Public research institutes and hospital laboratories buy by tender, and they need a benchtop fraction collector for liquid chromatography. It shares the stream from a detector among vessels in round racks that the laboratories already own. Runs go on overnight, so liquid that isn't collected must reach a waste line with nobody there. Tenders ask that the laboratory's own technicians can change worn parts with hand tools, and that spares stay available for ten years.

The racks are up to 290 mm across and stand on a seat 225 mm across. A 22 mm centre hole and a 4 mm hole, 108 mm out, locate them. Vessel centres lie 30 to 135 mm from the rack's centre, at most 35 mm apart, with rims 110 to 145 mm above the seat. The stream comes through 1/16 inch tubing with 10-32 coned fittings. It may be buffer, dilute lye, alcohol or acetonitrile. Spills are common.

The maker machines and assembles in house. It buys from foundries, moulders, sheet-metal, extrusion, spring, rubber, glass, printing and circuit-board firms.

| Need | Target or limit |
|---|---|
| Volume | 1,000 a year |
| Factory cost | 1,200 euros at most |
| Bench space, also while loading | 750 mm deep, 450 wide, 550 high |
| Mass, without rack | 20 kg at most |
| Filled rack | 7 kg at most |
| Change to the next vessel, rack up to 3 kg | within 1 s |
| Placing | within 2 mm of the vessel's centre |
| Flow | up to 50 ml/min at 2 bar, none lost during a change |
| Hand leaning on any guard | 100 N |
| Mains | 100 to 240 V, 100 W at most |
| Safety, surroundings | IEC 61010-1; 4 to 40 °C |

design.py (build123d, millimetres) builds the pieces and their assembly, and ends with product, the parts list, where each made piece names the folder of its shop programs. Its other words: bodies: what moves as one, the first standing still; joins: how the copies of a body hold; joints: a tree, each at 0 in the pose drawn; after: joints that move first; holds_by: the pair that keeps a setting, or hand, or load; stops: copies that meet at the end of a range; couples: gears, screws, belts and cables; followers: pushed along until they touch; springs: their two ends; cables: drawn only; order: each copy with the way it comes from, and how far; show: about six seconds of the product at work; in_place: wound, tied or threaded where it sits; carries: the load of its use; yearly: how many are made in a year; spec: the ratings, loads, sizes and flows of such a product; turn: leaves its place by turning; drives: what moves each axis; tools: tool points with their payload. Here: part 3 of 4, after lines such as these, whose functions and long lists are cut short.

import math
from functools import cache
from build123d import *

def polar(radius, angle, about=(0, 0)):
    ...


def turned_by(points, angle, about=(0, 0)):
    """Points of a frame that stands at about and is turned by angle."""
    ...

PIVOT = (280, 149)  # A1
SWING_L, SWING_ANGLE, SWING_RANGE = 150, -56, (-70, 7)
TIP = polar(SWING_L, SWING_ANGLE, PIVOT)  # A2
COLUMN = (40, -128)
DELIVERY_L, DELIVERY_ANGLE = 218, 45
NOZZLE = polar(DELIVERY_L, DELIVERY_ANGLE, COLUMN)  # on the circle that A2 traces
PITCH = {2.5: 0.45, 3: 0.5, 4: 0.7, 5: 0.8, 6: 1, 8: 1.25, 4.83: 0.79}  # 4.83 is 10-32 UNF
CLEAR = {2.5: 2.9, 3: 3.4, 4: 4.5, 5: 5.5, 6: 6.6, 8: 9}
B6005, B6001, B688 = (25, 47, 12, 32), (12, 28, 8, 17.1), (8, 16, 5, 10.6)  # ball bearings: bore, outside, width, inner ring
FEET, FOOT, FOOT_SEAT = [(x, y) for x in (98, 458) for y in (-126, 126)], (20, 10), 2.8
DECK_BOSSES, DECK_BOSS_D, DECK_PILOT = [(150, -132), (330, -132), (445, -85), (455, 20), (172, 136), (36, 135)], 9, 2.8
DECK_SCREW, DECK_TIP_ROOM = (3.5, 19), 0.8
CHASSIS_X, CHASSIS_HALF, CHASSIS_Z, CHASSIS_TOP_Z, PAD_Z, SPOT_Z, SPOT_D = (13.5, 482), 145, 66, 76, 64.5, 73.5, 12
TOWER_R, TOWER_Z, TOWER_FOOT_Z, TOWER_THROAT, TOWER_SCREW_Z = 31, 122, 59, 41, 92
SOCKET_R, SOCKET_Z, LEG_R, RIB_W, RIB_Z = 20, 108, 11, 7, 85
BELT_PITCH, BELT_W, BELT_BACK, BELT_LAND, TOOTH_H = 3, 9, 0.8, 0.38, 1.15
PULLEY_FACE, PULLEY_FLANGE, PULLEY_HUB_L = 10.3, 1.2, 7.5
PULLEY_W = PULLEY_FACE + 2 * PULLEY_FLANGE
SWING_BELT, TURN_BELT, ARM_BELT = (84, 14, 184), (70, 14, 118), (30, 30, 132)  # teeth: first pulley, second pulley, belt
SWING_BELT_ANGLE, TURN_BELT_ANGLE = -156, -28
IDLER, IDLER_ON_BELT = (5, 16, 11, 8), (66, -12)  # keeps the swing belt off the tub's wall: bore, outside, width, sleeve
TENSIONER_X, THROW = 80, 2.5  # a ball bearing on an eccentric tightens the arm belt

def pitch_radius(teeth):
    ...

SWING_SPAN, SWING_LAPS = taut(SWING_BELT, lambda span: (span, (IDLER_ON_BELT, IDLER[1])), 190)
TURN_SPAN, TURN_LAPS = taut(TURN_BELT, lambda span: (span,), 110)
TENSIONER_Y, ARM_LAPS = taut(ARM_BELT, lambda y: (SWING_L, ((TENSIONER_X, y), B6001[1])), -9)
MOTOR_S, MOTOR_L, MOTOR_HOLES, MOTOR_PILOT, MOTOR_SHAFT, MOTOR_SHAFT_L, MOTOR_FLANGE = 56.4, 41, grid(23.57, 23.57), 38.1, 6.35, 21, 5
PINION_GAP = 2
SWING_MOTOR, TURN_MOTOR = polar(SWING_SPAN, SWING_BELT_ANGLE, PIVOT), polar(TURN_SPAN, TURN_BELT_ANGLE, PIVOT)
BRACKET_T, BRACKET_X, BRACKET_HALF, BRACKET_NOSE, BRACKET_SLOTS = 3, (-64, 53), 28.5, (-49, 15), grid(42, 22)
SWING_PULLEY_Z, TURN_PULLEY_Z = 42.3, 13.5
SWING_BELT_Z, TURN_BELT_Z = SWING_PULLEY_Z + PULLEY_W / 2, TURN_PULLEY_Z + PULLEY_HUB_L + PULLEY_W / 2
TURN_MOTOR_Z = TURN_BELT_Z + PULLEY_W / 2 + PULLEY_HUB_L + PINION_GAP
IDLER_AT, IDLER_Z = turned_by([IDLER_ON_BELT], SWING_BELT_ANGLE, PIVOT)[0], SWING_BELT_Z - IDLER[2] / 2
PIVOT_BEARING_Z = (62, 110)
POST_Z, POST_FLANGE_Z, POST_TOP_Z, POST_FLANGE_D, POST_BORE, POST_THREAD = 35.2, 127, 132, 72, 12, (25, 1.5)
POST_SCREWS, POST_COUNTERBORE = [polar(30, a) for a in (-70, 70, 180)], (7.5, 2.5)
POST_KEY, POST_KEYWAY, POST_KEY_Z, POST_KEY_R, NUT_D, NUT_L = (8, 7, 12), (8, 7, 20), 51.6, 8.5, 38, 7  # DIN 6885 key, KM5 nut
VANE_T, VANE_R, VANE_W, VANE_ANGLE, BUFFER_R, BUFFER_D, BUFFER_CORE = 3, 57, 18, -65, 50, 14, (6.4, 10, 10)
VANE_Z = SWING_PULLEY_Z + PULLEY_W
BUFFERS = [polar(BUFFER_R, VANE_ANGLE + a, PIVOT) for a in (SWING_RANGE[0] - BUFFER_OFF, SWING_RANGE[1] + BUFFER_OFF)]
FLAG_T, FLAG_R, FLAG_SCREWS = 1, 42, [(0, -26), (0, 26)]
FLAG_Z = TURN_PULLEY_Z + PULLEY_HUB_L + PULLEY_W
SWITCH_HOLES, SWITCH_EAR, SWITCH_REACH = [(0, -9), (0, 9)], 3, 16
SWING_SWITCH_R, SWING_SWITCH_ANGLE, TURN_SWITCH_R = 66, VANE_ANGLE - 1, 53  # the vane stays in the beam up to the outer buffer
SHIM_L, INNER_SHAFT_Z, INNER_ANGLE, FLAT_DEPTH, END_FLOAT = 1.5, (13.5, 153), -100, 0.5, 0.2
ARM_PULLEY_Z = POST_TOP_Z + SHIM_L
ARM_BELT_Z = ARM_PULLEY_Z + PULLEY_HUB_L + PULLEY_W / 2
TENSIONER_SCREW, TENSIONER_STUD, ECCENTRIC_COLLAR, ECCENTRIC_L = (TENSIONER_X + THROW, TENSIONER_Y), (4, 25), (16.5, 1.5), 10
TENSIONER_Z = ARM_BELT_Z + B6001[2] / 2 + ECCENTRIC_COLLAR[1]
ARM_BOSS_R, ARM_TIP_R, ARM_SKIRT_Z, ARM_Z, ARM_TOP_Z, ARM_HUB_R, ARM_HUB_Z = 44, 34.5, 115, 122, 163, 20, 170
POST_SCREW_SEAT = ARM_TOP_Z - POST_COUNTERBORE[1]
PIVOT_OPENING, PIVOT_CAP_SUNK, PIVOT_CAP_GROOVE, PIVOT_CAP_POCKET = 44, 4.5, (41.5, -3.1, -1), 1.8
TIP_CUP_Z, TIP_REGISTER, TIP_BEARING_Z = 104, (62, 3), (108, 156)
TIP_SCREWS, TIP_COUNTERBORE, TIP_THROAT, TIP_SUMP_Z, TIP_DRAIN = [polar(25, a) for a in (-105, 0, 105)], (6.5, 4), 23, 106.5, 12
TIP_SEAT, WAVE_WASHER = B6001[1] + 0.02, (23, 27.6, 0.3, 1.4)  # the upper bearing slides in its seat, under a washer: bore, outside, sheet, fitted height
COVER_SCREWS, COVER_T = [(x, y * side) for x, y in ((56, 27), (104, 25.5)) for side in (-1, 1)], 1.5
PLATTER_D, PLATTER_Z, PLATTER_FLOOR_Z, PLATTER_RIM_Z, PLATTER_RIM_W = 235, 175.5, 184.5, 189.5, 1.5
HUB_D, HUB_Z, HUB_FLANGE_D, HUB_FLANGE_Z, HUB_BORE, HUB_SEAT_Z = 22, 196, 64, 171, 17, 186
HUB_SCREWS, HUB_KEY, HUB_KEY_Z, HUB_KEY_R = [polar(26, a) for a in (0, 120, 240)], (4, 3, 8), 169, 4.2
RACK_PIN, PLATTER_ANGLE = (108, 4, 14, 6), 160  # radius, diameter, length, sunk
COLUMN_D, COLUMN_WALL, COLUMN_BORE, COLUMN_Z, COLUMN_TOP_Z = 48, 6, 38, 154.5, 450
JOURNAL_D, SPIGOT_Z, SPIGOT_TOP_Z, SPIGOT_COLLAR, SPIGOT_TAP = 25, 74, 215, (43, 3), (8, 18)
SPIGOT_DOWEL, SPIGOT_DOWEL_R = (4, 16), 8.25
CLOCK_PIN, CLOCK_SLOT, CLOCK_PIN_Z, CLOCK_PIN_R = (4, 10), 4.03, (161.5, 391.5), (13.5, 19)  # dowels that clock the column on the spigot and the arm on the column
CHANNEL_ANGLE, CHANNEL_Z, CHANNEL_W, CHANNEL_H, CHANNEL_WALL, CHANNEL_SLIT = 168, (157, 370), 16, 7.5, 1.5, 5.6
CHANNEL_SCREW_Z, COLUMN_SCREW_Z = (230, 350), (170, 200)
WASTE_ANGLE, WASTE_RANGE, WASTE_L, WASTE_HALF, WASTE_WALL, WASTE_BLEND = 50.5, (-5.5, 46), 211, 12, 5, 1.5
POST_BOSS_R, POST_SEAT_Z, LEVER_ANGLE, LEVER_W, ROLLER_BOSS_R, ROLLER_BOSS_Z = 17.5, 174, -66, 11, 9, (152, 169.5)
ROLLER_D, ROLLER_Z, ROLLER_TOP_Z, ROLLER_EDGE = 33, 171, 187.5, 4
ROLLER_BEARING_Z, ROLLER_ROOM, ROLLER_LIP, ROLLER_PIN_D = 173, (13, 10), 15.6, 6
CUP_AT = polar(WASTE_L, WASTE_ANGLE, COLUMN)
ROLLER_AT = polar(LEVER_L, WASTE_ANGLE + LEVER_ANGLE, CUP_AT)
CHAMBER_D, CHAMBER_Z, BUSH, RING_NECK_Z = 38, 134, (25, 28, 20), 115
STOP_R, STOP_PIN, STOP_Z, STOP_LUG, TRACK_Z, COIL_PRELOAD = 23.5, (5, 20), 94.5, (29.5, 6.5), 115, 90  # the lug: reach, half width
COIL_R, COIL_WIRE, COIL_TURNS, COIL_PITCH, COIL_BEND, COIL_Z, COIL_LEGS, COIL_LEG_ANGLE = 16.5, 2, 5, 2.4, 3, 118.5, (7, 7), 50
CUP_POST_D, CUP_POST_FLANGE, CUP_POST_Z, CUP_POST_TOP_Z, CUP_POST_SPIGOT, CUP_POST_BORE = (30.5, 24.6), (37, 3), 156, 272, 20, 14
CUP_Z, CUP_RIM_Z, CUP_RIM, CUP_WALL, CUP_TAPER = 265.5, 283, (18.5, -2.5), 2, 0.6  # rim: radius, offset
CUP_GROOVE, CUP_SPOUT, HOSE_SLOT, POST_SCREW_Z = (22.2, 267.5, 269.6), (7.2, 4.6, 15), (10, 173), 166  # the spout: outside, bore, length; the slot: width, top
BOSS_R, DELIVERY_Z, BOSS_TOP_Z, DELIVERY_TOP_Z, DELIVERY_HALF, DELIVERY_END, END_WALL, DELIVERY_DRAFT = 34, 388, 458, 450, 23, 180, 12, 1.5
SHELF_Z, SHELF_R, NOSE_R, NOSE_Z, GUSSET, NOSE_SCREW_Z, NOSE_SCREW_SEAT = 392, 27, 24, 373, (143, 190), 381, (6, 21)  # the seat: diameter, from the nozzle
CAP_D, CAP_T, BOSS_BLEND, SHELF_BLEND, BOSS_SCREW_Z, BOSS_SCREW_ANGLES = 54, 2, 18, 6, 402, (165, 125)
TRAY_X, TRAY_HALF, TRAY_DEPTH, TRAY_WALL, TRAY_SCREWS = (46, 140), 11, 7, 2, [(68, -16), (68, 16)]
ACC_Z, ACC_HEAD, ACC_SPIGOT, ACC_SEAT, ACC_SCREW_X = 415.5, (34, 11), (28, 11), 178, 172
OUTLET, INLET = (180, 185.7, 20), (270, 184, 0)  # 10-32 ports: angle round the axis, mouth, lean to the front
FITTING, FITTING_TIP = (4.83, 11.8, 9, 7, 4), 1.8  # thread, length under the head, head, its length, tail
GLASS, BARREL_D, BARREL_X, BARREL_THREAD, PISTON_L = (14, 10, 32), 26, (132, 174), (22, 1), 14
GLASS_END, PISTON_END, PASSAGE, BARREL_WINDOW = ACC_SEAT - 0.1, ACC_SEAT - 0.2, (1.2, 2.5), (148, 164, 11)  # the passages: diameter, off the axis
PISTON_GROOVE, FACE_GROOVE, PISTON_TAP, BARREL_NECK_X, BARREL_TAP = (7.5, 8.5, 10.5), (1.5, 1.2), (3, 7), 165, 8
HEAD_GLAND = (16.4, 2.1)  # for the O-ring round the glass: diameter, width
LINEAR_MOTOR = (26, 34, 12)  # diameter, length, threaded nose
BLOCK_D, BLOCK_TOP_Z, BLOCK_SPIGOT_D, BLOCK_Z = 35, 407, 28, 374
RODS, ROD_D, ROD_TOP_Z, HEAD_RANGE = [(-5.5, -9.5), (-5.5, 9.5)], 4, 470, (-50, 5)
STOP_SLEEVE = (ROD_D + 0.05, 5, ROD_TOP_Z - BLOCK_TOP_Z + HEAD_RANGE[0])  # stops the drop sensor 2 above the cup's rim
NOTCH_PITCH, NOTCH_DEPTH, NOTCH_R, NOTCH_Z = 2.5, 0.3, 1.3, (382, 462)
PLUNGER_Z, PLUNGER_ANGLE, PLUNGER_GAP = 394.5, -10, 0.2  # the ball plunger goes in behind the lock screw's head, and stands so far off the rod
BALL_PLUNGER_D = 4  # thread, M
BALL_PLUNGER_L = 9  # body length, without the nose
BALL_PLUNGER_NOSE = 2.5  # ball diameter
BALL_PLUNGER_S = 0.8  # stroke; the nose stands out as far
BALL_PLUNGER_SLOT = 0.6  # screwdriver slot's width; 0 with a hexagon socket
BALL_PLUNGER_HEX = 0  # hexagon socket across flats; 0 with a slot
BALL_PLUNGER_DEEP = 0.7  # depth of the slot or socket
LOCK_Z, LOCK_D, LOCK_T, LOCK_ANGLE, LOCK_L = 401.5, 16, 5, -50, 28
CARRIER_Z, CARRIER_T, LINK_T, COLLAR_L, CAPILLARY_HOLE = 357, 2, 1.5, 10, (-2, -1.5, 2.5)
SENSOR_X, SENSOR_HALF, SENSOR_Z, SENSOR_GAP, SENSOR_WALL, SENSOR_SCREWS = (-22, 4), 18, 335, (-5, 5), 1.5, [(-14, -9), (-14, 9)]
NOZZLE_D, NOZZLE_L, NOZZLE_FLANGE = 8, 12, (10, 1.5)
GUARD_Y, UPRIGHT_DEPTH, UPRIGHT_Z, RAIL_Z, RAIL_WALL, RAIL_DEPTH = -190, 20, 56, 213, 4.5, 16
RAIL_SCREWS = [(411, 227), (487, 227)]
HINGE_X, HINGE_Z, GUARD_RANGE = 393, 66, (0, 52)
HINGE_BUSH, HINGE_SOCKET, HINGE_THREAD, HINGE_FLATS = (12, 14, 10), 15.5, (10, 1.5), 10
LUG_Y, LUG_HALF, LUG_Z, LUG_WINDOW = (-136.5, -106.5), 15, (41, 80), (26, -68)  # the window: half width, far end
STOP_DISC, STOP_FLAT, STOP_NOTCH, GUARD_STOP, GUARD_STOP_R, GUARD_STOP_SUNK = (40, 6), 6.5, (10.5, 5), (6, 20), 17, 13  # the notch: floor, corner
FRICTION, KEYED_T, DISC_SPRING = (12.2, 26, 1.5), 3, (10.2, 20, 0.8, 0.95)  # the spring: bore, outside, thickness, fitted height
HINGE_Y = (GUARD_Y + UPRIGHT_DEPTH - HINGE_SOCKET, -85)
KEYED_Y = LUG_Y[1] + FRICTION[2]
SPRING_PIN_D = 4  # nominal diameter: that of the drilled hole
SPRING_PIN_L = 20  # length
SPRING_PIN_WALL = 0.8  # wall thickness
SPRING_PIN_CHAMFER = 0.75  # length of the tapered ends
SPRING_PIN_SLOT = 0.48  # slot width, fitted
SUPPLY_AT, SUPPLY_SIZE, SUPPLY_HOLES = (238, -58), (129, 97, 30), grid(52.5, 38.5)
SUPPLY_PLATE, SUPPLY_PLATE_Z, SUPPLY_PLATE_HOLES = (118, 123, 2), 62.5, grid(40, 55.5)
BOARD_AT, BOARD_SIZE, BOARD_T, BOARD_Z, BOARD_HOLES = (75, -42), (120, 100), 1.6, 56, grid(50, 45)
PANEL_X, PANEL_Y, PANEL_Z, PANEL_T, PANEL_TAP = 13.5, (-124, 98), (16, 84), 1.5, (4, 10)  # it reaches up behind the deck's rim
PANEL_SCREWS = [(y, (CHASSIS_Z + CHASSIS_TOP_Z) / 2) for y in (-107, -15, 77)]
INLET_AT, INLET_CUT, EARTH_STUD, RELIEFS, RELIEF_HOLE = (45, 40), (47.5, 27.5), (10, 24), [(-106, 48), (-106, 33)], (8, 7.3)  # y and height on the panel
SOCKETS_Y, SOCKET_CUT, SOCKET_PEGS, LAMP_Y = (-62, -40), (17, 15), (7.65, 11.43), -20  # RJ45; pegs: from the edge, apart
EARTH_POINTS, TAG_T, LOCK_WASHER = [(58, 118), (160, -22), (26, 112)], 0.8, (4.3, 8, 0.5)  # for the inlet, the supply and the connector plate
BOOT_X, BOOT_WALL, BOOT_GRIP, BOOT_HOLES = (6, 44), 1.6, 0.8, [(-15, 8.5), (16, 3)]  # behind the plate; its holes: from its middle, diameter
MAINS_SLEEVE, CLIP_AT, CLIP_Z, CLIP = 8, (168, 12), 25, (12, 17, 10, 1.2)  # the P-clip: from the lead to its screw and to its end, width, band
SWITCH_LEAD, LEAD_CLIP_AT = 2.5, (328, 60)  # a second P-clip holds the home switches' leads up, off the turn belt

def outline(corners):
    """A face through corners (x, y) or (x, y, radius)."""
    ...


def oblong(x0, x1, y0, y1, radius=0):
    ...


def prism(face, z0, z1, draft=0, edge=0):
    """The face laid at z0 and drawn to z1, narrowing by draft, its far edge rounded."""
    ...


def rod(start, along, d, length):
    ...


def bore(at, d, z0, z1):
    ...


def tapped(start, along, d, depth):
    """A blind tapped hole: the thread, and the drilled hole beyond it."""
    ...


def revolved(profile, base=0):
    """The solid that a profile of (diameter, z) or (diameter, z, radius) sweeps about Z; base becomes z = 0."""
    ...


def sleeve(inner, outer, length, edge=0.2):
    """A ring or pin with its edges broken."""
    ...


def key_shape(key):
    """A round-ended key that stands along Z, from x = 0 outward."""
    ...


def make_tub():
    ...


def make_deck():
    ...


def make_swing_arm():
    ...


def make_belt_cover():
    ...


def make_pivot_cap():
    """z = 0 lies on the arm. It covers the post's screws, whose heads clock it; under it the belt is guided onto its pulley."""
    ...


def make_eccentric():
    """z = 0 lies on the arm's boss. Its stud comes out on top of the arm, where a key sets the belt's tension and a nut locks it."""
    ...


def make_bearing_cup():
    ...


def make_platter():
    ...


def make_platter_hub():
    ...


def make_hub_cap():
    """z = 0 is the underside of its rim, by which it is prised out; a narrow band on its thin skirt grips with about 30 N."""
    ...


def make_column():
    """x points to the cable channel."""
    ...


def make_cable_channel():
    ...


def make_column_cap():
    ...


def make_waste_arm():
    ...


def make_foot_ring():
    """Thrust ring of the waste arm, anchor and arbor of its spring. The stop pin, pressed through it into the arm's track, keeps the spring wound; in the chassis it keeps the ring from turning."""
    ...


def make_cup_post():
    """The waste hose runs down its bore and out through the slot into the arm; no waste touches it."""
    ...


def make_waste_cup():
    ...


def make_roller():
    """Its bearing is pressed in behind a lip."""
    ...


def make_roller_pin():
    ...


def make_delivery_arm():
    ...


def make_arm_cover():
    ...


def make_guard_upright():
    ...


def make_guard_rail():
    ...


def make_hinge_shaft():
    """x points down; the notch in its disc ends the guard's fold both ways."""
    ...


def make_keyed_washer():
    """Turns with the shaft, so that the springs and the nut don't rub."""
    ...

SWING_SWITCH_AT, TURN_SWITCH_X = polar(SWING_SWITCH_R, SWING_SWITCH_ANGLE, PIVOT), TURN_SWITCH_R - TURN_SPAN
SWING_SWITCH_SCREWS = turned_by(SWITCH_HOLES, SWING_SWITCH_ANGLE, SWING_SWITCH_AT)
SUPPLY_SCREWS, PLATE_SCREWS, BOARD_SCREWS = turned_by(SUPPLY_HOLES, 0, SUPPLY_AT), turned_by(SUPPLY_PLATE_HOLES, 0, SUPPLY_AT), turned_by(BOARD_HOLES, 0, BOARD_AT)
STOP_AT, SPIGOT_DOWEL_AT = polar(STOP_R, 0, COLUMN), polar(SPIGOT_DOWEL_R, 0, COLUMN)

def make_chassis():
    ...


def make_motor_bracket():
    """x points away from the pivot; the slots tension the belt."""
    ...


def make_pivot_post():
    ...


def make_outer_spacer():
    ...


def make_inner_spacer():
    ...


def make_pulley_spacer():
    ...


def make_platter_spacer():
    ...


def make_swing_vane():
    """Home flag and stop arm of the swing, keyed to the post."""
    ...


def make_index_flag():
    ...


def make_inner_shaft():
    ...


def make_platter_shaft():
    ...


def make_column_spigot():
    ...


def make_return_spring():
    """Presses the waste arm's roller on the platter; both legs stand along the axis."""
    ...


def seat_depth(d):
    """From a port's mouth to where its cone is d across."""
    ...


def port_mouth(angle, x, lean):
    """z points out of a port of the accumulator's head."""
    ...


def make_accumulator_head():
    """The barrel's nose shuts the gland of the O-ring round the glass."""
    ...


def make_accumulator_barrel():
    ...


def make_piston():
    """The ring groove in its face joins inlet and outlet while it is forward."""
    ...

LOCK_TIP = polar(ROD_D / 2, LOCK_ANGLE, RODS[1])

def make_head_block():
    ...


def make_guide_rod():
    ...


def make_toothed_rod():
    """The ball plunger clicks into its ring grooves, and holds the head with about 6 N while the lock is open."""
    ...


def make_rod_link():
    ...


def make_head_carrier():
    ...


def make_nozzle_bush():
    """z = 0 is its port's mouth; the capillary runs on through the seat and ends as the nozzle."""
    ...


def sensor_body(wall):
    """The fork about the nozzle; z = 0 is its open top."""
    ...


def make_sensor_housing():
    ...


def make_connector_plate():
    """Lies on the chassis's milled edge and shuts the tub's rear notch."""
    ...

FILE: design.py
def make_supply_plate():
    """Carries the supply, so that it comes out from below."""
    with BuildPart() as plate:
        with BuildSketch():
            RectangleRounded(*SUPPLY_PLATE[:2], 4)
            for places, d in ((SUPPLY_HOLES, 3), (SUPPLY_PLATE_HOLES, 4)):
                with Locations(places):
                    Circle(CLEAR[d] / 2, mode=Mode.SUBTRACT)
        extrude(amount=SUPPLY_PLATE[2])
    return plate.part


def make_controller_board():
    with BuildPart() as board:
        with BuildSketch():
            Rectangle(*BOARD_SIZE)
            with Locations(BOARD_HOLES):
                Circle(1.6, mode=Mode.SUBTRACT)
            with Locations([(SOCKET_PEGS[0] - BOARD_SIZE[0] / 2, BOARD_AT[1] - y + side * SOCKET_PEGS[1] / 2) for y in SOCKETS_Y for side in (-1, 1)]):
                Circle(1.6, mode=Mode.SUBTRACT)
        extrude(amount=BOARD_T)
    return board.part


# ======== Bought parts
def hexagon(across, z0, z1):
    return prism(outline([polar(across / math.sqrt(3), a) for a in range(0, 360, 60)]), z0, z1)


def shank(d, length):
    return [(0, -length), (d * 0.77, -length), (d, 0.12 * d - length), (d, 0)]

@cache
def cap_screw(d, length):
    """ISO 4762"""
    head, key = {3: (5.5, 2.5), 4: (7, 3), 5: (8.5, 4), 6: (10, 5), 8: (13, 6)}[d]
    return revolved(shank(d, length) + [(head, 0), (head, 0.9 * d), (head - 0.2 * d, d), (0, d)]) - hexagon(key, 0.45 * d, d)


@cache
def pan_screw(d, length, tapping=False):
    """ISO 7045, or a pan-head screw for plastics."""
    head, high = {2.5: (5, 2.1), 3: (5.6, 2.4), 3.5: (6.6, 2.9), 4: (8, 3.1), 5: (9.5, 3.7)}[d]
    body = [(0, -length), (0.2 * d, -length), (d, 0.8 * d - length), (d, 0)] if tapping else shank(d, length)
    cross = [prism(oblong(-a * d, a * d, -b * d, b * d), 0.4 * high, high) for a, b in ((0.45, 0.1), (0.1, 0.45))]
    return revolved(body + [(head, 0), (head, 0.45 * high), (0.6 * head, high), (0, high)]) - cross


@cache
def set_screw(d, length):
    """ISO 4026"""
    return revolved(shank(d, length) + [(0, 0)]) - hexagon(d / 2, -0.4 * length, 0)


@cache
def lock_nut(d):
    """ISO 10511"""
    across, metal, high = {4: (7, 3.2, 5), 10: (16, 8.4, 11.4)}[d]
    return hexagon(across, 0, metal) + revolved([(0, metal), (0.94 * across, metal), (0.8 * across, high), (0, high)]) - bore((0, 0), d, 0, high)


def make_tensioner_nut():
    """ISO 4032 M4"""
    return hexagon(7, 0, 3.2) - bore((0, 0), 4, 0, 3.2)


def make_rail_screw():
    """ISO 2009 M5 x 16"""
    return revolved(shank(5, 16)[:3] + [(5, -2.7), (10, -0.2), (10, 0), (0, 0)]) - prism(oblong(-6, 6, -0.6, 0.6), -1.2, 0)


def make_lock_screw():
    """z = 0 is its tip."""
    with BuildPart() as screw:
        add(revolved([(0, 0), (2.3, 0), (3, 0.35), (3, LOCK_L), (LOCK_D - 1, LOCK_L), (LOCK_D, LOCK_L + 0.5), (LOCK_D, LOCK_L + LOCK_T - 0.5), (LOCK_D - 1, LOCK_L + LOCK_T), (0, LOCK_L + LOCK_T)]))
        add([bore(polar(LOCK_D / 2 + 0.1, a), 0.7, LOCK_L, LOCK_L + LOCK_T) for a in range(0, 360, 12)], mode=Mode.SUBTRACT)
    return screw.part


@cache
def inner_ring(bearing):
    return sleeve(bearing[0], bearing[3], bearing[2], 0.2)


@cache
def outer_ring(bearing):
    return sleeve(bearing[3] + 0.4, bearing[1], bearing[2], 0.3)


def make_locknut():
    return sleeve(POST_THREAD[0], NUT_D, NUT_L, 1) - [Rot(0, 0, a) * prism(oblong(NUT_D / 2 - 2, NUT_D, -2.5, 2.5), 0, NUT_L) for a in (0, 90, 180, 270)]


def mesh_angles(laps, heading):
    """Where a tooth of the belt lies on its first and on its second pulley."""
    (_, r1, meets, wrap, run), (_, r2, arrives, *_), *_ = laps
    return heading + meets - math.degrees(BELT_PITCH / 2 / r1), heading + arrives - math.degrees((BELT_PITCH / 2 - r1 * math.radians(wrap) - run) / r2)


def timing_belt(belt, laps):
    """Its first pulley turns about z, its second stands on x; z = 0 is the middle of its width."""
    def point(s, out):
        for at, radius, meets, wrap, run in laps:
            arc = abs(radius) * math.radians(wrap)
            angle = meets - math.degrees(min(s, arc) / radius)
            if s < arc + run:
                return polar(max(s - arc, 0), angle - 90, polar(radius + out, angle, at))
            s -= arc + run

    tooth = [(-0.95, -BELT_LAND), (-0.45, -BELT_LAND - TOOTH_H), (0.45, -BELT_LAND - TOOTH_H), (0.95, -BELT_LAND)]
    teeth = Wire.make_polygon([(*point((k + 0.5) * BELT_PITCH + s, out), 0) for k in range(belt[2]) for s, out in tooth])
    arcs = [[polar(radius + BELT_BACK, meets - k * math.copysign(wrap, radius), at) for k in (0, 0.5, 1)] for at, radius, meets, wrap, _ in laps]
    with BuildLine() as back:
        for arc, after in zip(arcs, arcs[1:] + arcs[:1]):
            ThreePointArc(*arc)
            Line(arc[2], after[0])
    return Solid.extrude(Pos(0, 0, -BELT_W / 2) * Face(back.wire(), [teeth]), (0, 0, BELT_W))


def make_idler():
    return sleeve(IDLER[3] + 0.3, IDLER[1], IDLER[2], 0.3)


def make_idler_sleeve():
    return sleeve(IDLER[0], IDLER[3], IDLER[2] + 2)


def pulley(teeth, hole, hub=0, screw=0, phase=0, flanges=2):
    """A flanged pulley; z = 0 is the hub's end, and the set screw lies on x."""
    radius, base, per_mm = pitch_radius(teeth) - BELT_LAND, PULLEY_HUB_L if hub else 0, 120 / teeth
    groove = [(-1, 0), (-0.55, TOOTH_H + 0.1), (0.55, TOOTH_H + 0.1), (1, 0)]
    with BuildPart() as wheel:
        add(prism(outline([polar(radius - deep, phase + (k * BELT_PITCH + s) * per_mm) for k in range(teeth) for s, deep in groove]), base + PULLEY_FLANGE, base + PULLEY_W - PULLEY_FLANGE))
        add([bore((0, 0), 2 * radius + 4, z, z + PULLEY_FLANGE) for z in (base, base + PULLEY_W - PULLEY_FLANGE)[:flanges]])
        if hub:
            add(bore((0, 0), hub, 0, base))
            add(rod((0, 0, base / 2), (1, 0, 0), screw, hub), mode=Mode.SUBTRACT)
        add(bore((0, 0), hole, 0, base + PULLEY_W), mode=Mode.SUBTRACT)
    return wheel.part


def make_swing_pulley():
    keyway = prism(oblong(0, POST_KEY_R + POST_KEY[1] + 0.3, -POST_KEY[0] / 2, POST_KEY[0] / 2), 0, PULLEY_W)
    return pulley(SWING_BELT[0], B6005[0], phase=mesh_angles(SWING_LAPS, SWING_BELT_ANGLE)[0] - SWING_ANGLE) - keyway


def make_turn_pulley():
    top = PULLEY_HUB_L + PULLEY_W
    return pulley(TURN_BELT[0], B688[0], 24, 4, mesh_angles(TURN_LAPS, TURN_BELT_ANGLE)[0] - INNER_ANGLE) - [tapped((*at, top), (0, 0, -1), 3, 7) for at in FLAG_SCREWS]


def make_stepper():
    """The flange lies on z = 0 and the shaft points up."""
    half, cut = MOTOR_S / 2, 4
    plan = outline([polar(b, a + 90, polar(half, a)) for a in (0, 90, 180, 270) for b in (cut - half, half - cut)])
    with BuildPart() as motor:
        add([prism(plan, 0, -MOTOR_L), bore((0, 0), MOTOR_PILOT, 0, 1.6)])
        add([Rot(0, 0, a) * prism(oblong(math.hypot(*MOTOR_HOLES[0]) - 4.8, 50, -4.8, 4.8, 4.5), -MOTOR_FLANGE, -MOTOR_L) for a in (45, 135, 225, 315)], mode=Mode.SUBTRACT)
        add([bore(at, 5.1, 0, -MOTOR_FLANGE) for at in MOTOR_HOLES] + [bore((0, 0), MOTOR_SHAFT + 0.1, 2, -30)], mode=Mode.SUBTRACT)
    return motor.part


def make_stepper_shaft():
    return bore((0, 0), MOTOR_SHAFT, -29.9, MOTOR_SHAFT_L) - prism(oblong(MOTOR_SHAFT / 2 - FLAT_DEPTH, 5, -5, 5), PINION_GAP + 1, MOTOR_SHAFT_L)


def make_home_switch():
    """It hangs under z = 0, its slot open toward -x."""
    with BuildPart() as switch:
        add([prism(oblong(-4, 4, -13, 13, 2), 0, -SWITCH_EAR), prism(oblong(-SWITCH_REACH, 4, -3.5, 3.5), 0, -15)])
        add([prism(oblong(-SWITCH_REACH - 1, -6.5, -4, 4), -4.5, -10.5), *[bore(at, 3.2, 0, -SWITCH_EAR) for at in SWITCH_HOLES]], mode=Mode.SUBTRACT)
    return switch.part


def make_foot():
    return revolved([(4.3, 0), (FOOT[0], 0), (FOOT[0] - 3, -FOOT[1], 1), (9, -FOOT[1]), (9, -FOOT_SEAT), (4.3, -FOOT_SEAT)])


def make_disc_spring():
    """DIN 2093, as fitted: 0.4 lower than it is sold."""
    hole, outside, thick, high = DISC_SPRING
    return revolved([(outside, 0), (outside, thick), (hole, high), (hole, high - thick)])


def make_spring_pin_pin():
    with BuildPart() as pin:
        with Locations((0, 0, -SPRING_PIN_L / 2)):
            Cylinder(SPRING_PIN_D / 2, SPRING_PIN_L)
            chamfer(pin.edges().filter_by(GeomType.CIRCLE), SPRING_PIN_CHAMFER, 0.5 * SPRING_PIN_WALL)
            Cylinder(SPRING_PIN_D / 2 - SPRING_PIN_WALL, SPRING_PIN_L, mode=Mode.SUBTRACT)
        with Locations((0, -SPRING_PIN_D / 2, -SPRING_PIN_L / 2)):
            Box(SPRING_PIN_SLOT, SPRING_PIN_D, SPRING_PIN_L, mode=Mode.SUBTRACT)
    return pin.part


def make_supply():
    """Its base lies on z = 0, its terminals at -x."""
    (long, wide, high), step = SUPPLY_SIZE, 17
    with BuildPart() as supply:
        add([prism(oblong(step - long / 2, long / 2, -wide / 2, wide / 2, 1), 0, high), prism(oblong(-long / 2, step - long / 2, -wide / 2, wide / 2), 0, 7), prism(oblong(2 - long / 2, step - long / 2, -34, 34), 7, 18)])
        add([bore((8 - long / 2, 9.5 * i), 6.5, 18, 20) for i in range(-3, 4)])
        add([prism(oblong(x, x + 4, -36, 36), high - 1, high) for x in range(-36, 56, 9)], mode=Mode.SUBTRACT)
        add([tapped((*at, 0), (0, 0, 1), 3, 3) for at in SUPPLY_HOLES], mode=Mode.SUBTRACT)
    return supply.part


def make_terminal_cover():
    """Clips over the supply's terminals; the wires pass under it."""
    x = -SUPPLY_SIZE[0] / 2
    return prism(oblong(x, x + 17, -35, 35), 7, 23) - prism(oblong(x, x + 17, -34, 34), 7, 22)


def make_inlet_boot():
    """z runs inward from the connector plate; it is stretched by 5% over the inlet's body."""
    (start, end), wall, long, wide = BOOT_X, BOOT_WALL, INLET_CUT[0] / 2 - BOOT_GRIP, INLET_CUT[1] / 2 - BOOT_GRIP
    with BuildPart() as boot:
        add(prism(oblong(-wide - wall, wide + wall, -long - wall, long + wall, 2 + wall), start, end + wall))
        add([prism(oblong(-wide, wide, -long, long, 2), start, end), *[bore((0, y), d, end, end + wall) for y, d in BOOT_HOLES]], mode=Mode.SUBTRACT)
    return boot.part


def p_clip(bundle):
    """Its foot lies on z = 0 and its screw on the z axis."""
    (reach, end, wide, band), r = CLIP, bundle / 2
    loop = lambda d: rod((-reach, -wide / 2, r + band), (0, 1, 0), d, wide)
    with BuildPart() as clip:
        add([loop(2 * (r + band)), prism(oblong(-reach, end - reach, -wide / 2, wide / 2), 0, 2 * band)])
        add([loop(2 * r), bore((0, 0), 4.4, 0, 2 * band)], mode=Mode.SUBTRACT)
    return clip.part


def make_mains_inlet():
    """IEC 60320 C14 with fuse drawer and switch; the flange's back lies on z = 0."""
    long, wide = INLET_CUT[0] / 2, INLET_CUT[1] / 2
    with BuildPart() as inlet:
        add([prism(oblong(-long - 2, long + 2, -wide - 1.75, wide + 1.75, 2), 0, 3), prism(oblong(0.1 - long, long - 0.1, 0.1 - wide, wide - 0.1, 2), 0, -22)])
        add([prism(oblong(-8, 8, *sorted((side * (wide - 1), side * (wide + 0.4)))), -PANEL_T - 0.05, -5) for side in (-1, 1)])
        add(prism(outline([(-22, -8), (-18, -12), (-5.5, -12), (-5.5, 12), (-18, 12), (-22, 8)]), 3, -14), mode=Mode.SUBTRACT)
        add([prism(oblong(x - 2, x + 2, y - 1, y + 1), -14, -1) for x, y in ((-16, 0), (-12, -7), (-12, 7))])
        add([prism(oblong(-3, 6, -11, 11, 1), 3, 3.6), prism(oblong(9, 21, -9.5, 9.5, 1), 3, 6)])
        add([prism(oblong(x - 2.4, x + 2.4, y - 0.4, y + 0.4), -22, -31) for x, y in ((-16, 0), (15, -7), (15, 7))])
    return inlet.part


def make_strain_relief():
    """Its head stands on z = 0, outside the plate."""
    d, flats = RELIEF_HOLE
    head, tail = revolved([(3.8, 0), (11, 0), (11, 4.8, 0.8), (3.8, 4.8)]), revolved([(3.8, 0), (d - 0.2, 0), (d - 0.2, -1.7), (d + 1, -1.7), (d - 1.8, -7.2), (3.8, -7.2)])
    return (head & prism(oblong(-9, 9, -4.85, 4.85), 0, 5)) + (tail & prism(oblong(-9, 9, 0.1 - flats / 2, flats / 2 - 0.1), 0, -8))


def make_earth_tag():
    return prism(oblong(-4, 14, -4, 4, 3), 0, TAG_T) - bore((0, 0), 4.3, 0, 1)


def o_ring(hole, cord):
    return Solid.make_torus((hole + cord) / 2, cord / 2)


def make_wave_washer():
    """Three waves, at its fitted height."""
    hole, outside, thick, high = WAVE_WASHER
    edges = [Edge.make_spline([(*polar(d / 2, a), (high - thick) / 2 * (1 + math.cos(math.radians(3 * a)))) for a in range(0, 360, 10)], periodic=True) for d in (hole, outside)]
    with BuildPart() as washer:
        extrude(Face.make_surface_from_curves(*edges), amount=thick, dir=(0, 0, 1))
    return washer.part


def make_ball_plunger_body():
    r = BALL_PLUNGER_NOSE / 2
    lip = 0.12 * r
    mouth = math.sqrt(r * r - max(0, r - BALL_PLUNGER_S - lip) ** 2) + 0.02
    with BuildPart() as body:
        with Locations((0, 0, -BALL_PLUNGER_L / 2)):
            Cylinder(BALL_PLUNGER_D / 2, BALL_PLUNGER_L)
        chamfer(body.edges().filter_by(GeomType.CIRCLE), 0.08 * BALL_PLUNGER_D)
        with Locations((0, 0, -lip / 2)):
            Cylinder(mouth, lip, mode=Mode.SUBTRACT)  # rolled in, keeps the ball
        with Locations((0, 0, -lip - 0.3 * BALL_PLUNGER_L)):
            Cylinder(r + 0.05, 0.6 * BALL_PLUNGER_L, mode=Mode.SUBTRACT)  # room for the spring
        if BALL_PLUNGER_SLOT:
            with Locations((0, 0, BALL_PLUNGER_DEEP / 2 - BALL_PLUNGER_L)):
                Box(2 * BALL_PLUNGER_D, BALL_PLUNGER_SLOT, BALL_PLUNGER_DEEP, mode=Mode.SUBTRACT)
        else:
            with BuildSketch(Plane.XY.offset(-BALL_PLUNGER_L)):
                RegularPolygon(BALL_PLUNGER_HEX / 2, 6, major_radius=False)
            extrude(amount=BALL_PLUNGER_DEEP, mode=Mode.SUBTRACT)
    return body.part


def make_ball_plunger_ball():
    with BuildPart() as ball:
        with Locations((0, 0, BALL_PLUNGER_S - BALL_PLUNGER_NOSE / 2)):
            Sphere(BALL_PLUNGER_NOSE / 2)
    return ball.part


def make_linear_stepper():
    """Its face lies on z = 0."""
    d, length, nose = LINEAR_MOTOR
    return revolved([(3.3, 6), (nose, 6), (nose, 0), (d, 0), (d, -length), (8, -length), (8, -length - 12), (0, -length - 12), (0, -length - 10), (3.3, -length - 10)])


def make_stepper_rod():
    """z = 0 is the shoulder that the piston seats on."""
    return revolved([(0, 6), (2.4, 6), (3, 5.7), (3, 0), (3.2, 0), (3.2, -58), (0, -58)])


def make_fitting():
    """Finger-tight, 10-32 coned, for 1/16 inch tubing; z = 0 is the tip of its nose."""
    (d, length, head, high, tail), cone = FITTING, seat_depth(FITTING_TIP) - seat_depth(3.8)
    body = revolved([(1.6, 0), (FITTING_TIP, 0), (3.8, cone), (3.8, 5), (d, 5.5), (d, length), (head, length), (head, length + high), (5.5, length + high), (5, length + high + tail), (1.6, length + high + tail)])
    return body - [bore(polar(head / 2 + 0.2, a), 1.4, length, length + high) for a in range(0, 360, 45)]


def make_drop_sensor():
    """Lamp and phototransistor, potted in a fork."""
    with BuildPart() as sensor:
        add(sensor_body(SENSOR_WALL + 0.1) & bore((0, 0), 60, 0, -20))
        add([bore(at, 5.6, 0, -2.6) for at in RODS] + [tapped((*at, 0), (0, 0, -1), 2.5, 6) for at in SENSOR_SCREWS], mode=Mode.SUBTRACT)
    return sensor.part


# ======== Assembly
def place(at=(0, 0), z=0, turn=0):
    return Location((*at, z), (0, 0, turn))


def hung(at, z, turn=0):
    """Upside down: a screw that goes in from below, a part that hangs."""
    return place(at, z, turn) * Rot(180, 0, 0)


def sideways(at, z, heading, out=0):
    """Its z axis lies level along heading, out from at."""
    return place(polar(out, heading, at), z, heading) * Rot(0, 90, 0)


def on_arm(points):
    return turned_by(points, SWING_ANGLE, PIVOT)


def on_delivery(x, y=0):
    return turned_by([(x, y)], DELIVERY_ANGLE, COLUMN)[0]


def on_waste(x, y=0):
    return turned_by([(x, y)], WASTE_ANGLE, COLUMN)[0]


def on_head(x, y):
    return NOZZLE[0] + x, NOZZLE[1] + y


def in_accumulator(x):
    return sideways(COLUMN, ACC_Z, DELIVERY_ANGLE, x)


def in_port(port, out=0):
    """z points out of a port of the accumulator, from so far outside its seat."""
    return in_accumulator(ACC_SEAT) * port_mouth(*port) * Pos(0, 0, out - seat_depth(FITTING_TIP))


def on_hinge(y, below=0):
    return sideways((HINGE_X, y), HINGE_Z - below, 90)


def on_panel(at, heading, x=0):
    return sideways((PANEL_X + x, at[0]), at[1], heading)


# Each motor: place, height of its flange, heading of its belt, angle of its rotor
MOTORS = [(SWING_MOTOR, PAD_Z, SWING_BELT_ANGLE, mesh_angles(SWING_LAPS, SWING_BELT_ANGLE)[1]), (TURN_MOTOR, TURN_MOTOR_Z, TURN_BELT_ANGLE, mesh_angles(TURN_LAPS, TURN_BELT_ANGLE)[1])]
TURN_SWITCH_AT = polar(TURN_SWITCH_R, TURN_BELT_ANGLE, PIVOT)
SMALL_BEARINGS = [place(PIVOT, POST_Z), place(PIVOT, POST_TOP_Z - B688[2]), place(ROLLER_AT, ROLLER_BEARING_Z)]
CARRIER_TOP_Z, HUB_SCREW_Z, BUFFER_Z, SUPPLY_Z = CARRIER_Z + CARRIER_T, HUB_SEAT_Z + 1.2, PAD_Z - BUFFER_CORE[2], SUPPLY_PLATE_Z - SUPPLY_PLATE[2]
NOZZLE_Z, SPRINGS_Y = CARRIER_TOP_Z + NOZZLE_FLANGE[1], (KEYED_Y + KEYED_T, KEYED_Y + KEYED_T + 2 * DISC_SPRING[3])
TENSIONER_AT, TENSIONER_SCREW_AT = on_arm([(TENSIONER_X, TENSIONER_Y), TENSIONER_SCREW])
MOTOR_SCREWS = [(hole, z, turn) for at, z, turn, _ in MOTORS for hole in turned_by(MOTOR_HOLES, turn, at)]

if __name__ == "__main__":
    bracket, stepper, stepper_shaft, switch, fitting = make_motor_bracket(), make_stepper(), make_stepper_shaft(), make_home_switch(), make_fitting()
    pinion, foot, relief, rail_screw, tag, disc_spring = pulley(SWING_BELT[1], MOTOR_SHAFT, 16, 3), make_foot(), make_strain_relief(), make_rail_screw(), make_earth_tag(), make_disc_spring()
    shim, collar = sleeve(B688[0] + 0.1, B688[3], SHIM_L, 0.1), sleeve(ROD_D + 0.1, 6, COLLAR_L)
    arm_mesh = mesh_angles(ARM_LAPS, SWING_ANGLE)
    assembly = Compound(children=[
        place() * make_chassis(),  # Chassis-1
        place() * make_tub(),  # Tub-1
        place() * make_deck(),  # Deck-1
        *[hung(at, PAD_Z) * pan_screw(*DECK_SCREW, True) for at in DECK_BOSSES],  # Deck screw
        *[place(at, FOOT[1]) * foot for at in FEET],  # Foot
        *[hung(at, FOOT[1] - FOOT_SEAT) * pan_screw(4, 16) for at in FEET],  # Foot screw
        # pivot
        *[place(PIVOT, z) * outer_ring(B6005) for z in PIVOT_BEARING_Z],  # Pivot bearing outer
        *[place(PIVOT, z) * inner_ring(B6005) for z in PIVOT_BEARING_Z],  # Pivot bearing inner
        place(PIVOT, PIVOT_BEARING_Z[0] + B6005[2]) * make_outer_spacer(),  # Outer spacer-1
        place(PIVOT, PIVOT_BEARING_Z[0] + B6005[2]) * make_inner_spacer(),  # Inner spacer-1
        sideways(PIVOT, TOWER_SCREW_Z, 0, B6005[1] / 2 - 0.1 + 8) * set_screw(5, 8),  # Tower set screw-1
        place(PIVOT, POST_Z, SWING_ANGLE) * make_pivot_post(),  # Pivot post-1
        place(PIVOT, VANE_Z + VANE_T) * make_pulley_spacer(),  # Pulley spacer-1
        place(polar(POST_KEY_R, SWING_ANGLE, PIVOT), POST_KEY_Z - POST_KEY[2] / 2, SWING_ANGLE) * prism(oblong(0, POST_KEY[1], -POST_KEY[0] / 2, POST_KEY[0] / 2), 0, POST_KEY[2]),  # Post key-1
        place(PIVOT, VANE_Z, SWING_ANGLE) * make_swing_vane(),  # Swing vane-1
        place(PIVOT, SWING_PULLEY_Z, SWING_ANGLE) * make_swing_pulley(),  # Swing pulley-1
        place(PIVOT, SWING_PULLEY_Z - NUT_L) * make_locknut(),  # Locknut-1
        *[place(at, BUFFER_Z) * sleeve(*BUFFER_CORE) for at in BUFFERS],  # Buffer core
        *[place(at, BUFFER_Z) * sleeve(BUFFER_CORE[1], BUFFER_D, BUFFER_CORE[2]) for at in BUFFERS],  # Stop buffer
        *[hung(at, BUFFER_Z) * sleeve(6.4, 12, 1.6, 0.1) for at in BUFFERS],  # Buffer washer
        *[hung(at, BUFFER_Z - 1.6) * cap_screw(6, 20) for at in BUFFERS],  # Buffer screw
        *[at * outer_ring(B688) for at in SMALL_BEARINGS],  # Small bearing outer
        *[at * inner_ring(B688) for at in SMALL_BEARINGS],  # Small bearing inner
        place(PIVOT, INNER_SHAFT_Z[0], INNER_ANGLE) * make_inner_shaft(),  # Inner shaft-1
        *[place(PIVOT, z) * shim for z in (POST_Z - SHIM_L, POST_TOP_Z)],  # Shaft spacer
        place(PIVOT, TURN_PULLEY_Z, INNER_ANGLE) * make_turn_pulley(),  # Turn pulley-1
        place(PIVOT, FLAG_Z, INNER_ANGLE) * make_index_flag(),  # Index flag-1
        *[place(at, FLAG_Z + FLAG_T) * pan_screw(3, 6) for at in turned_by(FLAG_SCREWS, INNER_ANGLE, PIVOT)],  # Flag screw
        place(PIVOT, ARM_PULLEY_Z, INNER_ANGLE) * pulley(ARM_BELT[0], B688[0], 22, 4, arm_mesh[0] - INNER_ANGLE, flanges=1),  # Upper pulley-1
        *[sideways(at, z + PULLEY_HUB_L / 2, turn, d / 2 - FLAT_DEPTH + 6) * set_screw(4, 6) for at, z, turn, d in ((PIVOT, TURN_PULLEY_Z, INNER_ANGLE, B688[0]), (PIVOT, ARM_PULLEY_Z, INNER_ANGLE, B688[0]), (TIP, ARM_PULLEY_Z, PLATTER_ANGLE, B6001[0]))],  # Pulley set screw
        # motors and belts
        *[place(at, z - BRACKET_T, turn) * bracket for at, z, turn, _ in MOTORS],  # Motor bracket
        *[hung(at, z, turn) * stepper for at, z, turn, _ in MOTORS],  # Stepper
        *[hung(at, z, rotor) * stepper_shaft for at, z, _, rotor in MOTORS],  # Stepper shaft
        *[hung(at, z - PINION_GAP, rotor) * pinion for at, z, _, rotor in MOTORS],  # Motor pulley
        *[sideways(at, z - PINION_GAP - PULLEY_HUB_L / 2, rotor, MOTOR_SHAFT / 2 - FLAT_DEPTH + 5) * set_screw(3, 5) for at, z, _, rotor in MOTORS],  # Motor set screw
        *[place(at, z + MOTOR_FLANGE) * cap_screw(4, 14) for at, z, _ in MOTOR_SCREWS],  # Motor screw
        *[hung(at, z - BRACKET_T, turn) * lock_nut(4) for at, z, turn in MOTOR_SCREWS],  # Motor nut
        *[hung(slot, z - BRACKET_T) * cap_screw(4, 12) for at, z, turn, _ in MOTORS for slot in turned_by(BRACKET_SLOTS, turn, at)],  # Bracket screw
        place(IDLER_AT, IDLER_Z) * make_idler(),  # Idler-1
        place(IDLER_AT, IDLER_Z - 1) * make_idler_sleeve(),  # Idler sleeve-1
        hung(IDLER_AT, IDLER_Z - 1) * cap_screw(5, 20),  # Idler screw-1
        place(PIVOT, SWING_BELT_Z, SWING_BELT_ANGLE) * timing_belt(SWING_BELT, SWING_LAPS),  # Swing belt-1
        place(PIVOT, TURN_BELT_Z, TURN_BELT_ANGLE) * timing_belt(TURN_BELT, TURN_LAPS),  # Turn belt-1
        place(PIVOT, ARM_BELT_Z, SWING_ANGLE) * timing_belt(ARM_BELT, ARM_LAPS),  # Arm belt-1
        place(SWING_SWITCH_AT, PAD_Z, SWING_SWITCH_ANGLE) * switch,  # Home switch-1
        place(TURN_SWITCH_AT, TURN_MOTOR_Z - BRACKET_T, TURN_BELT_ANGLE) * switch,  # Home switch-2
        *[hung(at, PAD_Z - SWITCH_EAR) * pan_screw(3, 10) for at in SWING_SWITCH_SCREWS],  # Home switch screw
        *[hung(at, TURN_MOTOR_Z - BRACKET_T - SWITCH_EAR) * pan_screw(3, 6) for at in turned_by(SWITCH_HOLES, TURN_BELT_ANGLE, TURN_SWITCH_AT)],  # Index switch screw
        # swing arm and platter
        place(PIVOT, 0, SWING_ANGLE) * make_swing_arm(),  # Swing arm-1
        *[place(at, POST_SCREW_SEAT) * cap_screw(4, 35) for at in on_arm(POST_SCREWS)],  # Post screw
        place(PIVOT, ARM_TOP_Z, SWING_ANGLE) * make_pivot_cap(),  # Pivot cap-1
        place(PIVOT, ARM_TOP_Z + sum(PIVOT_CAP_GROOVE[1:]) / 2) * o_ring(41, 1.5),  # Pivot cap seal-1
        hung(TENSIONER_AT, TENSIONER_Z, SWING_ANGLE) * make_eccentric(),  # Eccentric-1
        hung(TENSIONER_AT, TENSIONER_Z - ECCENTRIC_COLLAR[1]) * outer_ring(B6001),  # Tensioner bearing outer-1
        hung(TENSIONER_AT, TENSIONER_Z - ECCENTRIC_COLLAR[1]) * inner_ring(B6001),  # Tensioner bearing inner-1
        place(TENSIONER_SCREW_AT, TENSIONER_Z - ECCENTRIC_L + 1 + TENSIONER_STUD[1]) * set_screw(*TENSIONER_STUD),  # Tensioner screw-1
        place(TENSIONER_SCREW_AT, ARM_TOP_Z) * sleeve(4.3, 9, 0.8, 0.1),  # Tensioner washer-1
        place(TENSIONER_SCREW_AT, ARM_TOP_Z + 0.8) * make_tensioner_nut(),  # Tensioner nut-1
        place(PIVOT, ARM_Z - COVER_T, SWING_ANGLE) * make_belt_cover(),  # Belt cover-1
        *[hung(at, ARM_Z - COVER_T) * pan_screw(3, 8) for at in on_arm(COVER_SCREWS)],  # Cover screw
        place(TIP, TIP_CUP_Z, SWING_ANGLE) * make_bearing_cup(),  # Bearing cup-1
        *[hung(at, TIP_CUP_Z + TIP_COUNTERBORE[1]) * cap_screw(3, 25) for at in turned_by(TIP_SCREWS, SWING_ANGLE, TIP)],  # Cup screw
        *[place(TIP, z) * outer_ring(B6001) for z in TIP_BEARING_Z],  # Platter bearing outer
        *[place(TIP, z) * inner_ring(B6001) for z in TIP_BEARING_Z],  # Platter bearing inner
        place(TIP, TIP_BEARING_Z[1] + B6001[2]) * make_wave_washer(),  # Wave washer-1
        place(TIP, TIP_BEARING_Z[0], PLATTER_ANGLE) * make_platter_shaft(),  # Platter shaft-1
        place(TIP, ARM_PULLEY_Z, PLATTER_ANGLE) * pulley(ARM_BELT[1], B6001[0], 24, 4, arm_mesh[1] - PLATTER_ANGLE),  # Platter pulley-1
        place(TIP, ARM_PULLEY_Z + PULLEY_HUB_L + PULLEY_W) * make_platter_spacer(),  # Platter spacer-1
        place(polar(HUB_KEY_R, PLATTER_ANGLE, TIP), HUB_KEY_Z, PLATTER_ANGLE) * key_shape(HUB_KEY),  # Hub key-1
        place(TIP, TIP_BEARING_Z[1] + B6001[2], PLATTER_ANGLE) * make_platter_hub(),  # Platter hub-1
        place(TIP, PLATTER_Z, PLATTER_ANGLE) * make_platter(),  # Platter-1
        *[hung(at, HUB_FLANGE_Z) * pan_screw(3, 8) for at in turned_by(HUB_SCREWS, PLATTER_ANGLE, TIP)],  # Platter screw
        place(polar(RACK_PIN[0], PLATTER_ANGLE, TIP), PLATTER_FLOOR_Z - RACK_PIN[3]) * sleeve(0, RACK_PIN[1], RACK_PIN[2], 0.3),  # Rack pin-1
        place(TIP, HUB_SEAT_Z) * sleeve(5.3, 15, HUB_SCREW_Z - HUB_SEAT_Z, 0.1),  # Hub washer-1
        place(TIP, HUB_SCREW_Z) * pan_screw(5, 10),  # Hub screw-1
        place(TIP, HUB_Z) * make_hub_cap(),  # Hub cap-1

        # waste arm
        place(COLUMN, SOCKET_Z, WASTE_ANGLE) * make_foot_ring(),  # Foot ring-1
        place(COLUMN, COIL_Z, WASTE_ANGLE + COIL_LEG_ANGLE) * make_return_spring(),  # Return spring-1
        place(COLUMN, 0, WASTE_ANGLE) * make_waste_arm(),  # Waste arm-1
        place(COLUMN, CHAMBER_Z) * sleeve(*BUSH),  # Hub bush-1
        place(STOP_AT, STOP_Z) * sleeve(0, *STOP_PIN, 0.3),  # Stop pin-1
        place(CUP_AT, CUP_POST_Z, WASTE_ANGLE) * make_cup_post(),  # Cup post-1
        sideways(CUP_AT, POST_SCREW_Z, WASTE_ANGLE, CUP_POST_SPIGOT / 2 - FLAT_DEPTH + 6) * set_screw(5, 6),  # Post set screw-1
        place(CUP_AT, sum(CUP_GROOVE[1:]) / 2) * o_ring(22, 1.5),  # Cup seal-1
        place(CUP_AT, CUP_Z) * make_waste_cup(),  # Waste cup-1
        place(ROLLER_AT, ROLLER_BOSS_Z[1]) * make_roller_pin(),  # Roller pin-1
        place(ROLLER_AT, ROLLER_Z) * make_roller(),  # Roller-1
        # column and delivery arm
        place(COLUMN, SPIGOT_Z) * make_column_spigot(),  # Column spigot-1
        place(SPIGOT_DOWEL_AT, SPIGOT_Z - SPIGOT_DOWEL[1] / 2) * sleeve(0, *SPIGOT_DOWEL, 0.3),  # Spigot dowel-1
        hung(COLUMN, PAD_Z) * cap_screw(8, 25),  # Spigot screw-1
        place(COLUMN, COLUMN_Z, CHANNEL_ANGLE) * make_column(),  # Column-1
        *[sideways(COLUMN, z, heading, r) * sleeve(0, *CLOCK_PIN, 0.3) for z, heading, r in zip(CLOCK_PIN_Z, (CHANNEL_ANGLE, DELIVERY_ANGLE), CLOCK_PIN_R)],  # Clocking dowel
        *[sideways(COLUMN, z, CHANNEL_ANGLE, COLUMN_BORE / 2 - 0.02 + 5) * set_screw(5, 5) for z in COLUMN_SCREW_Z],  # Column set screw
        place(polar(COLUMN_D / 2, CHANNEL_ANGLE, COLUMN), CHANNEL_Z[0], CHANNEL_ANGLE) * make_cable_channel(),  # Cable channel-1
        *[sideways(COLUMN, z, CHANNEL_ANGLE, COLUMN_D / 2 + CHANNEL_WALL) * pan_screw(2.5, 6) for z in CHANNEL_SCREW_Z],  # Channel screw
        place(COLUMN, 0, DELIVERY_ANGLE) * make_delivery_arm(),  # Delivery arm-1
        *[sideways(COLUMN, BOSS_SCREW_Z, DELIVERY_ANGLE + a, COLUMN_D / 2 - 0.02 + 8) * set_screw(5, 8) for a in BOSS_SCREW_ANGLES],  # Boss set screw
        place(COLUMN, BOSS_TOP_Z - CAP_T) * make_column_cap(),  # Column cap-1
        place(COLUMN, DELIVERY_Z, DELIVERY_ANGLE) * make_arm_cover(),  # Arm cover-1
        *[hung(on_delivery(*at), DELIVERY_Z - TRAY_WALL * 0.75) * pan_screw(3, 8) for at in TRAY_SCREWS],  # Arm cover screw
        # accumulator
        in_accumulator(ACC_SEAT) * make_accumulator_head(),  # Accumulator head-1
        in_accumulator(BARREL_X[1] + HEAD_GLAND[1] / 2 + 0.2) * o_ring(GLASS[0], 1.5),  # Head seal-1
        in_accumulator(GLASS_END - GLASS[2]) * sleeve(GLASS[1], GLASS[0], GLASS[2]),  # Glass cylinder-1
        in_accumulator(BARREL_X[0]) * make_accumulator_barrel(),  # Accumulator barrel-1
        in_accumulator(BARREL_X[0]) * make_linear_stepper(),  # Linear stepper-1
        in_accumulator(PISTON_END - PISTON_L) * make_stepper_rod(),  # Stepper rod-1
        in_accumulator(PISTON_END - PISTON_L) * make_piston(),  # Piston-1
        in_accumulator(PISTON_END - PISTON_L + sum(PISTON_GROOVE[1:]) / 2) * o_ring(7.2, 1.5),  # Piston seal-1
        hung(on_delivery(ACC_SCREW_X), ACC_Z - ACC_SPIGOT[0] / 2 + 0.02 - 8) * set_screw(4, 8),  # Accumulator set screw-1
        *[in_port(port) * fitting for port in (OUTLET, INLET)],  # Fitting
        # dispensing head
        place(NOZZLE, BLOCK_Z) * make_head_block(),  # Head block-1
        sideways(NOZZLE, NOSE_SCREW_Z, DELIVERY_ANGLE, BLOCK_SPIGOT_D / 2 - 0.02 + 8) * cap_screw(3, 8),  # Nose screw-1
        sideways(on_head(*LOCK_TIP), LOCK_Z, LOCK_ANGLE) * make_lock_screw(),  # Lock screw-1
        sideways(on_head(*RODS[0]), PLUNGER_Z, PLUNGER_ANGLE + 180, -ROD_D / 2 - PLUNGER_GAP) * make_ball_plunger_body(),  # Ball plunger-1
        sideways(on_head(*RODS[0]), PLUNGER_Z, PLUNGER_ANGLE + 180, NOTCH_DEPTH - ROD_D / 2 - BALL_PLUNGER_S) * make_ball_plunger_ball(),  # Plunger ball-1
        place(on_head(*RODS[0]), CARRIER_TOP_Z) * make_toothed_rod(),  # Toothed rod-1
        place(on_head(*RODS[1]), CARRIER_TOP_Z) * make_guide_rod(),  # Guide rod-1
        *[place(on_head(*at), CARRIER_TOP_Z) * collar for at in RODS],  # Rod collar
        place(on_head(*RODS[1]), ROD_TOP_Z - STOP_SLEEVE[2]) * sleeve(*STOP_SLEEVE, 0.1),  # Stop sleeve-1
        place(NOZZLE, ROD_TOP_Z) * make_rod_link(),  # Rod link-1
        place(NOZZLE, CARRIER_Z) * make_head_carrier(),  # Head carrier-1
        *[hung(on_head(*at), CARRIER_Z) * pan_screw(2.5, 6) for at in RODS],  # Head screw
        *[place(on_head(*at), CARRIER_TOP_Z) * pan_screw(2.5, 6) for at in SENSOR_SCREWS],  # Head screw
        *[place(on_head(*at), ROD_TOP_Z + LINK_T) * pan_screw(2.5, 6) for at in RODS],  # Head screw
        place(NOZZLE, NOZZLE_Z) * make_nozzle_bush(),  # Nozzle bush-1
        place(NOZZLE, NOZZLE_Z - seat_depth(FITTING_TIP)) * fitting,  # Fitting-3
        place(NOZZLE, CARRIER_Z) * make_sensor_housing(),  # Sensor housing-1
        place(NOZZLE, CARRIER_Z) * make_drop_sensor(),  # Drop sensor-1
        # guard
        Location((0, GUARD_Y + UPRIGHT_DEPTH, 0), (90, 0, 0)) * make_guard_upright(),  # Guard upright-1
        on_hinge(HINGE_Y[0]) * make_hinge_shaft(),  # Hinge shaft-1
        hung((HINGE_X, HINGE_Y[0] + HINGE_SOCKET / 2), UPRIGHT_Z + 0.3, 90) * make_spring_pin_pin(),  # Hinge pin-1
        *[on_hinge(y) * sleeve(*HINGE_BUSH) for y in (LUG_Y[0], LUG_Y[1] - HINGE_BUSH[2])],  # Hinge bush
        on_hinge(LUG_Y[0] + GUARD_STOP_SUNK - GUARD_STOP[1], GUARD_STOP_R) * sleeve(0, *GUARD_STOP, 0.3),  # Guard stop-1
        *[on_hinge(y) * sleeve(*FRICTION, 0.1) for y in (LUG_Y[0] - FRICTION[2], LUG_Y[1])],  # Friction washer
        on_hinge(KEYED_Y) * make_keyed_washer(),  # Keyed washer-1
        *[on_hinge(y) * Rot(flip, 0, 0) * disc_spring for y, flip in zip(SPRINGS_Y, (0, 180))],  # Disc spring
        on_hinge(SPRINGS_Y[1]) * sleeve(10.5, 20, 2, 0.1),  # Hinge washer-1
        on_hinge(SPRINGS_Y[1] + 2) * lock_nut(10),  # Hinge nut-1
        place() * make_guard_rail(),  # Guard rail-1
        *[sideways((x, GUARD_Y), z, -90) * Rot(0, 0, 130) * rail_screw for x, z in RAIL_SCREWS],  # Rail screw
        # electrics
        place(SUPPLY_AT, SUPPLY_Z) * make_supply_plate(),  # Supply plate-1
        hung(SUPPLY_AT, SUPPLY_Z) * make_supply(),  # Power supply-1
        hung(SUPPLY_AT, SUPPLY_Z) * make_terminal_cover(),  # Terminal cover-1
        *[place(at, SUPPLY_PLATE_Z) * pan_screw(3, 4) for at in SUPPLY_SCREWS],  # Supply screw
        *[hung(at, SUPPLY_Z) * pan_screw(4, 10) for at in PLATE_SCREWS],  # Plate screw
        hung(BOARD_AT, BOARD_Z) * make_controller_board(),  # Controller board-1
        *[hung(at, BOARD_Z - BOARD_T) * pan_screw(3, 8) for at in BOARD_SCREWS],  # Board screw
        place() * make_connector_plate(),  # Connector plate-1
        *[on_panel(at, 180) * pan_screw(4, 10) for at in PANEL_SCREWS],  # Panel screw
        *[hung(at, PAD_Z, -90) * tag for at in EARTH_POINTS],  # Earth tag
        *[hung(at, PAD_Z - TAG_T) * sleeve(*LOCK_WASHER, 0.1) for at in EARTH_POINTS],  # Earth washer
        *[hung(at, PAD_Z - TAG_T - LOCK_WASHER[2]) * pan_screw(4, 10) for at in EARTH_POINTS],  # Earth screw
        on_panel(EARTH_STUD, 0) * sleeve(0, 4, 10),  # Earth stud-1
        on_panel(EARTH_STUD, 0, PANEL_T) * Rot(0, 0, 180) * tag,  # Earth tag-4
        on_panel(EARTH_STUD, 0, PANEL_T + TAG_T) * lock_nut(4),  # Earth nut-1
        on_panel(INLET_AT, 180) * Rot(0, 0, 90) * make_mains_inlet(),  # Mains inlet-1
        on_panel(INLET_AT, 0) * make_inlet_boot(),  # Inlet boot-1
        hung(CLIP_AT, CLIP_Z) * p_clip(MAINS_SLEEVE),  # Cable clip-1
        hung(LEAD_CLIP_AT, PAD_Z) * p_clip(2 * SWITCH_LEAD),  # Lead clip-1
        *[hung(at, z - 2 * CLIP[3]) * pan_screw(4, 10) for at, z in ((CLIP_AT, CLIP_Z), (LEAD_CLIP_AT, PAD_Z))],  # Clip screw
        *[on_panel(at, 180) * Rot(0, 0, 90) * relief for at in RELIEFS],  # Strain relief
    ])


# ======== Product
def copies(name, first, last=None):
    """copies("Foot", 4) are Foot-1 to Foot-4; copies("Foot", 3, 4) the last two."""
    return [f"{name}-{i}" for i in (range(first, last + 1) if last else range(1, first + 1))]


def one(*names):
    return [f"{name}-1" for name in names]


def made(name, material, finish, **more):
    return {name: {"folder": name.lower().replace(" ", "_"), "material": material, "finish": finish, **more}}


def bought(what, material, finish, grams, **more):
    return {"bought": what, "material": material, "finish": finish, "grams": grams, **more}


def thread(male, d, start, end, pitch=None):
    return {"male": male, "d": d, "pitch": pitch or PITCH[d], "from": list(start), "to": list(end)}


def hub_thread(d, hole, hub):
    return thread(False, d, (hole / 2, 0, PULLEY_HUB_L / 2), (hub / 2, 0, PULLEY_HUB_L / 2))


def put(names, way, travel):
    return {"put": [names] if isinstance(names, str) else names, "from": list(way), "travel": travel}


def group(name, *steps):
    return {"group": name, "steps": [{"put": step} if isinstance(step, list) else step for step in steps]}


def level(heading):
    return (*polar(1, heading), 0)
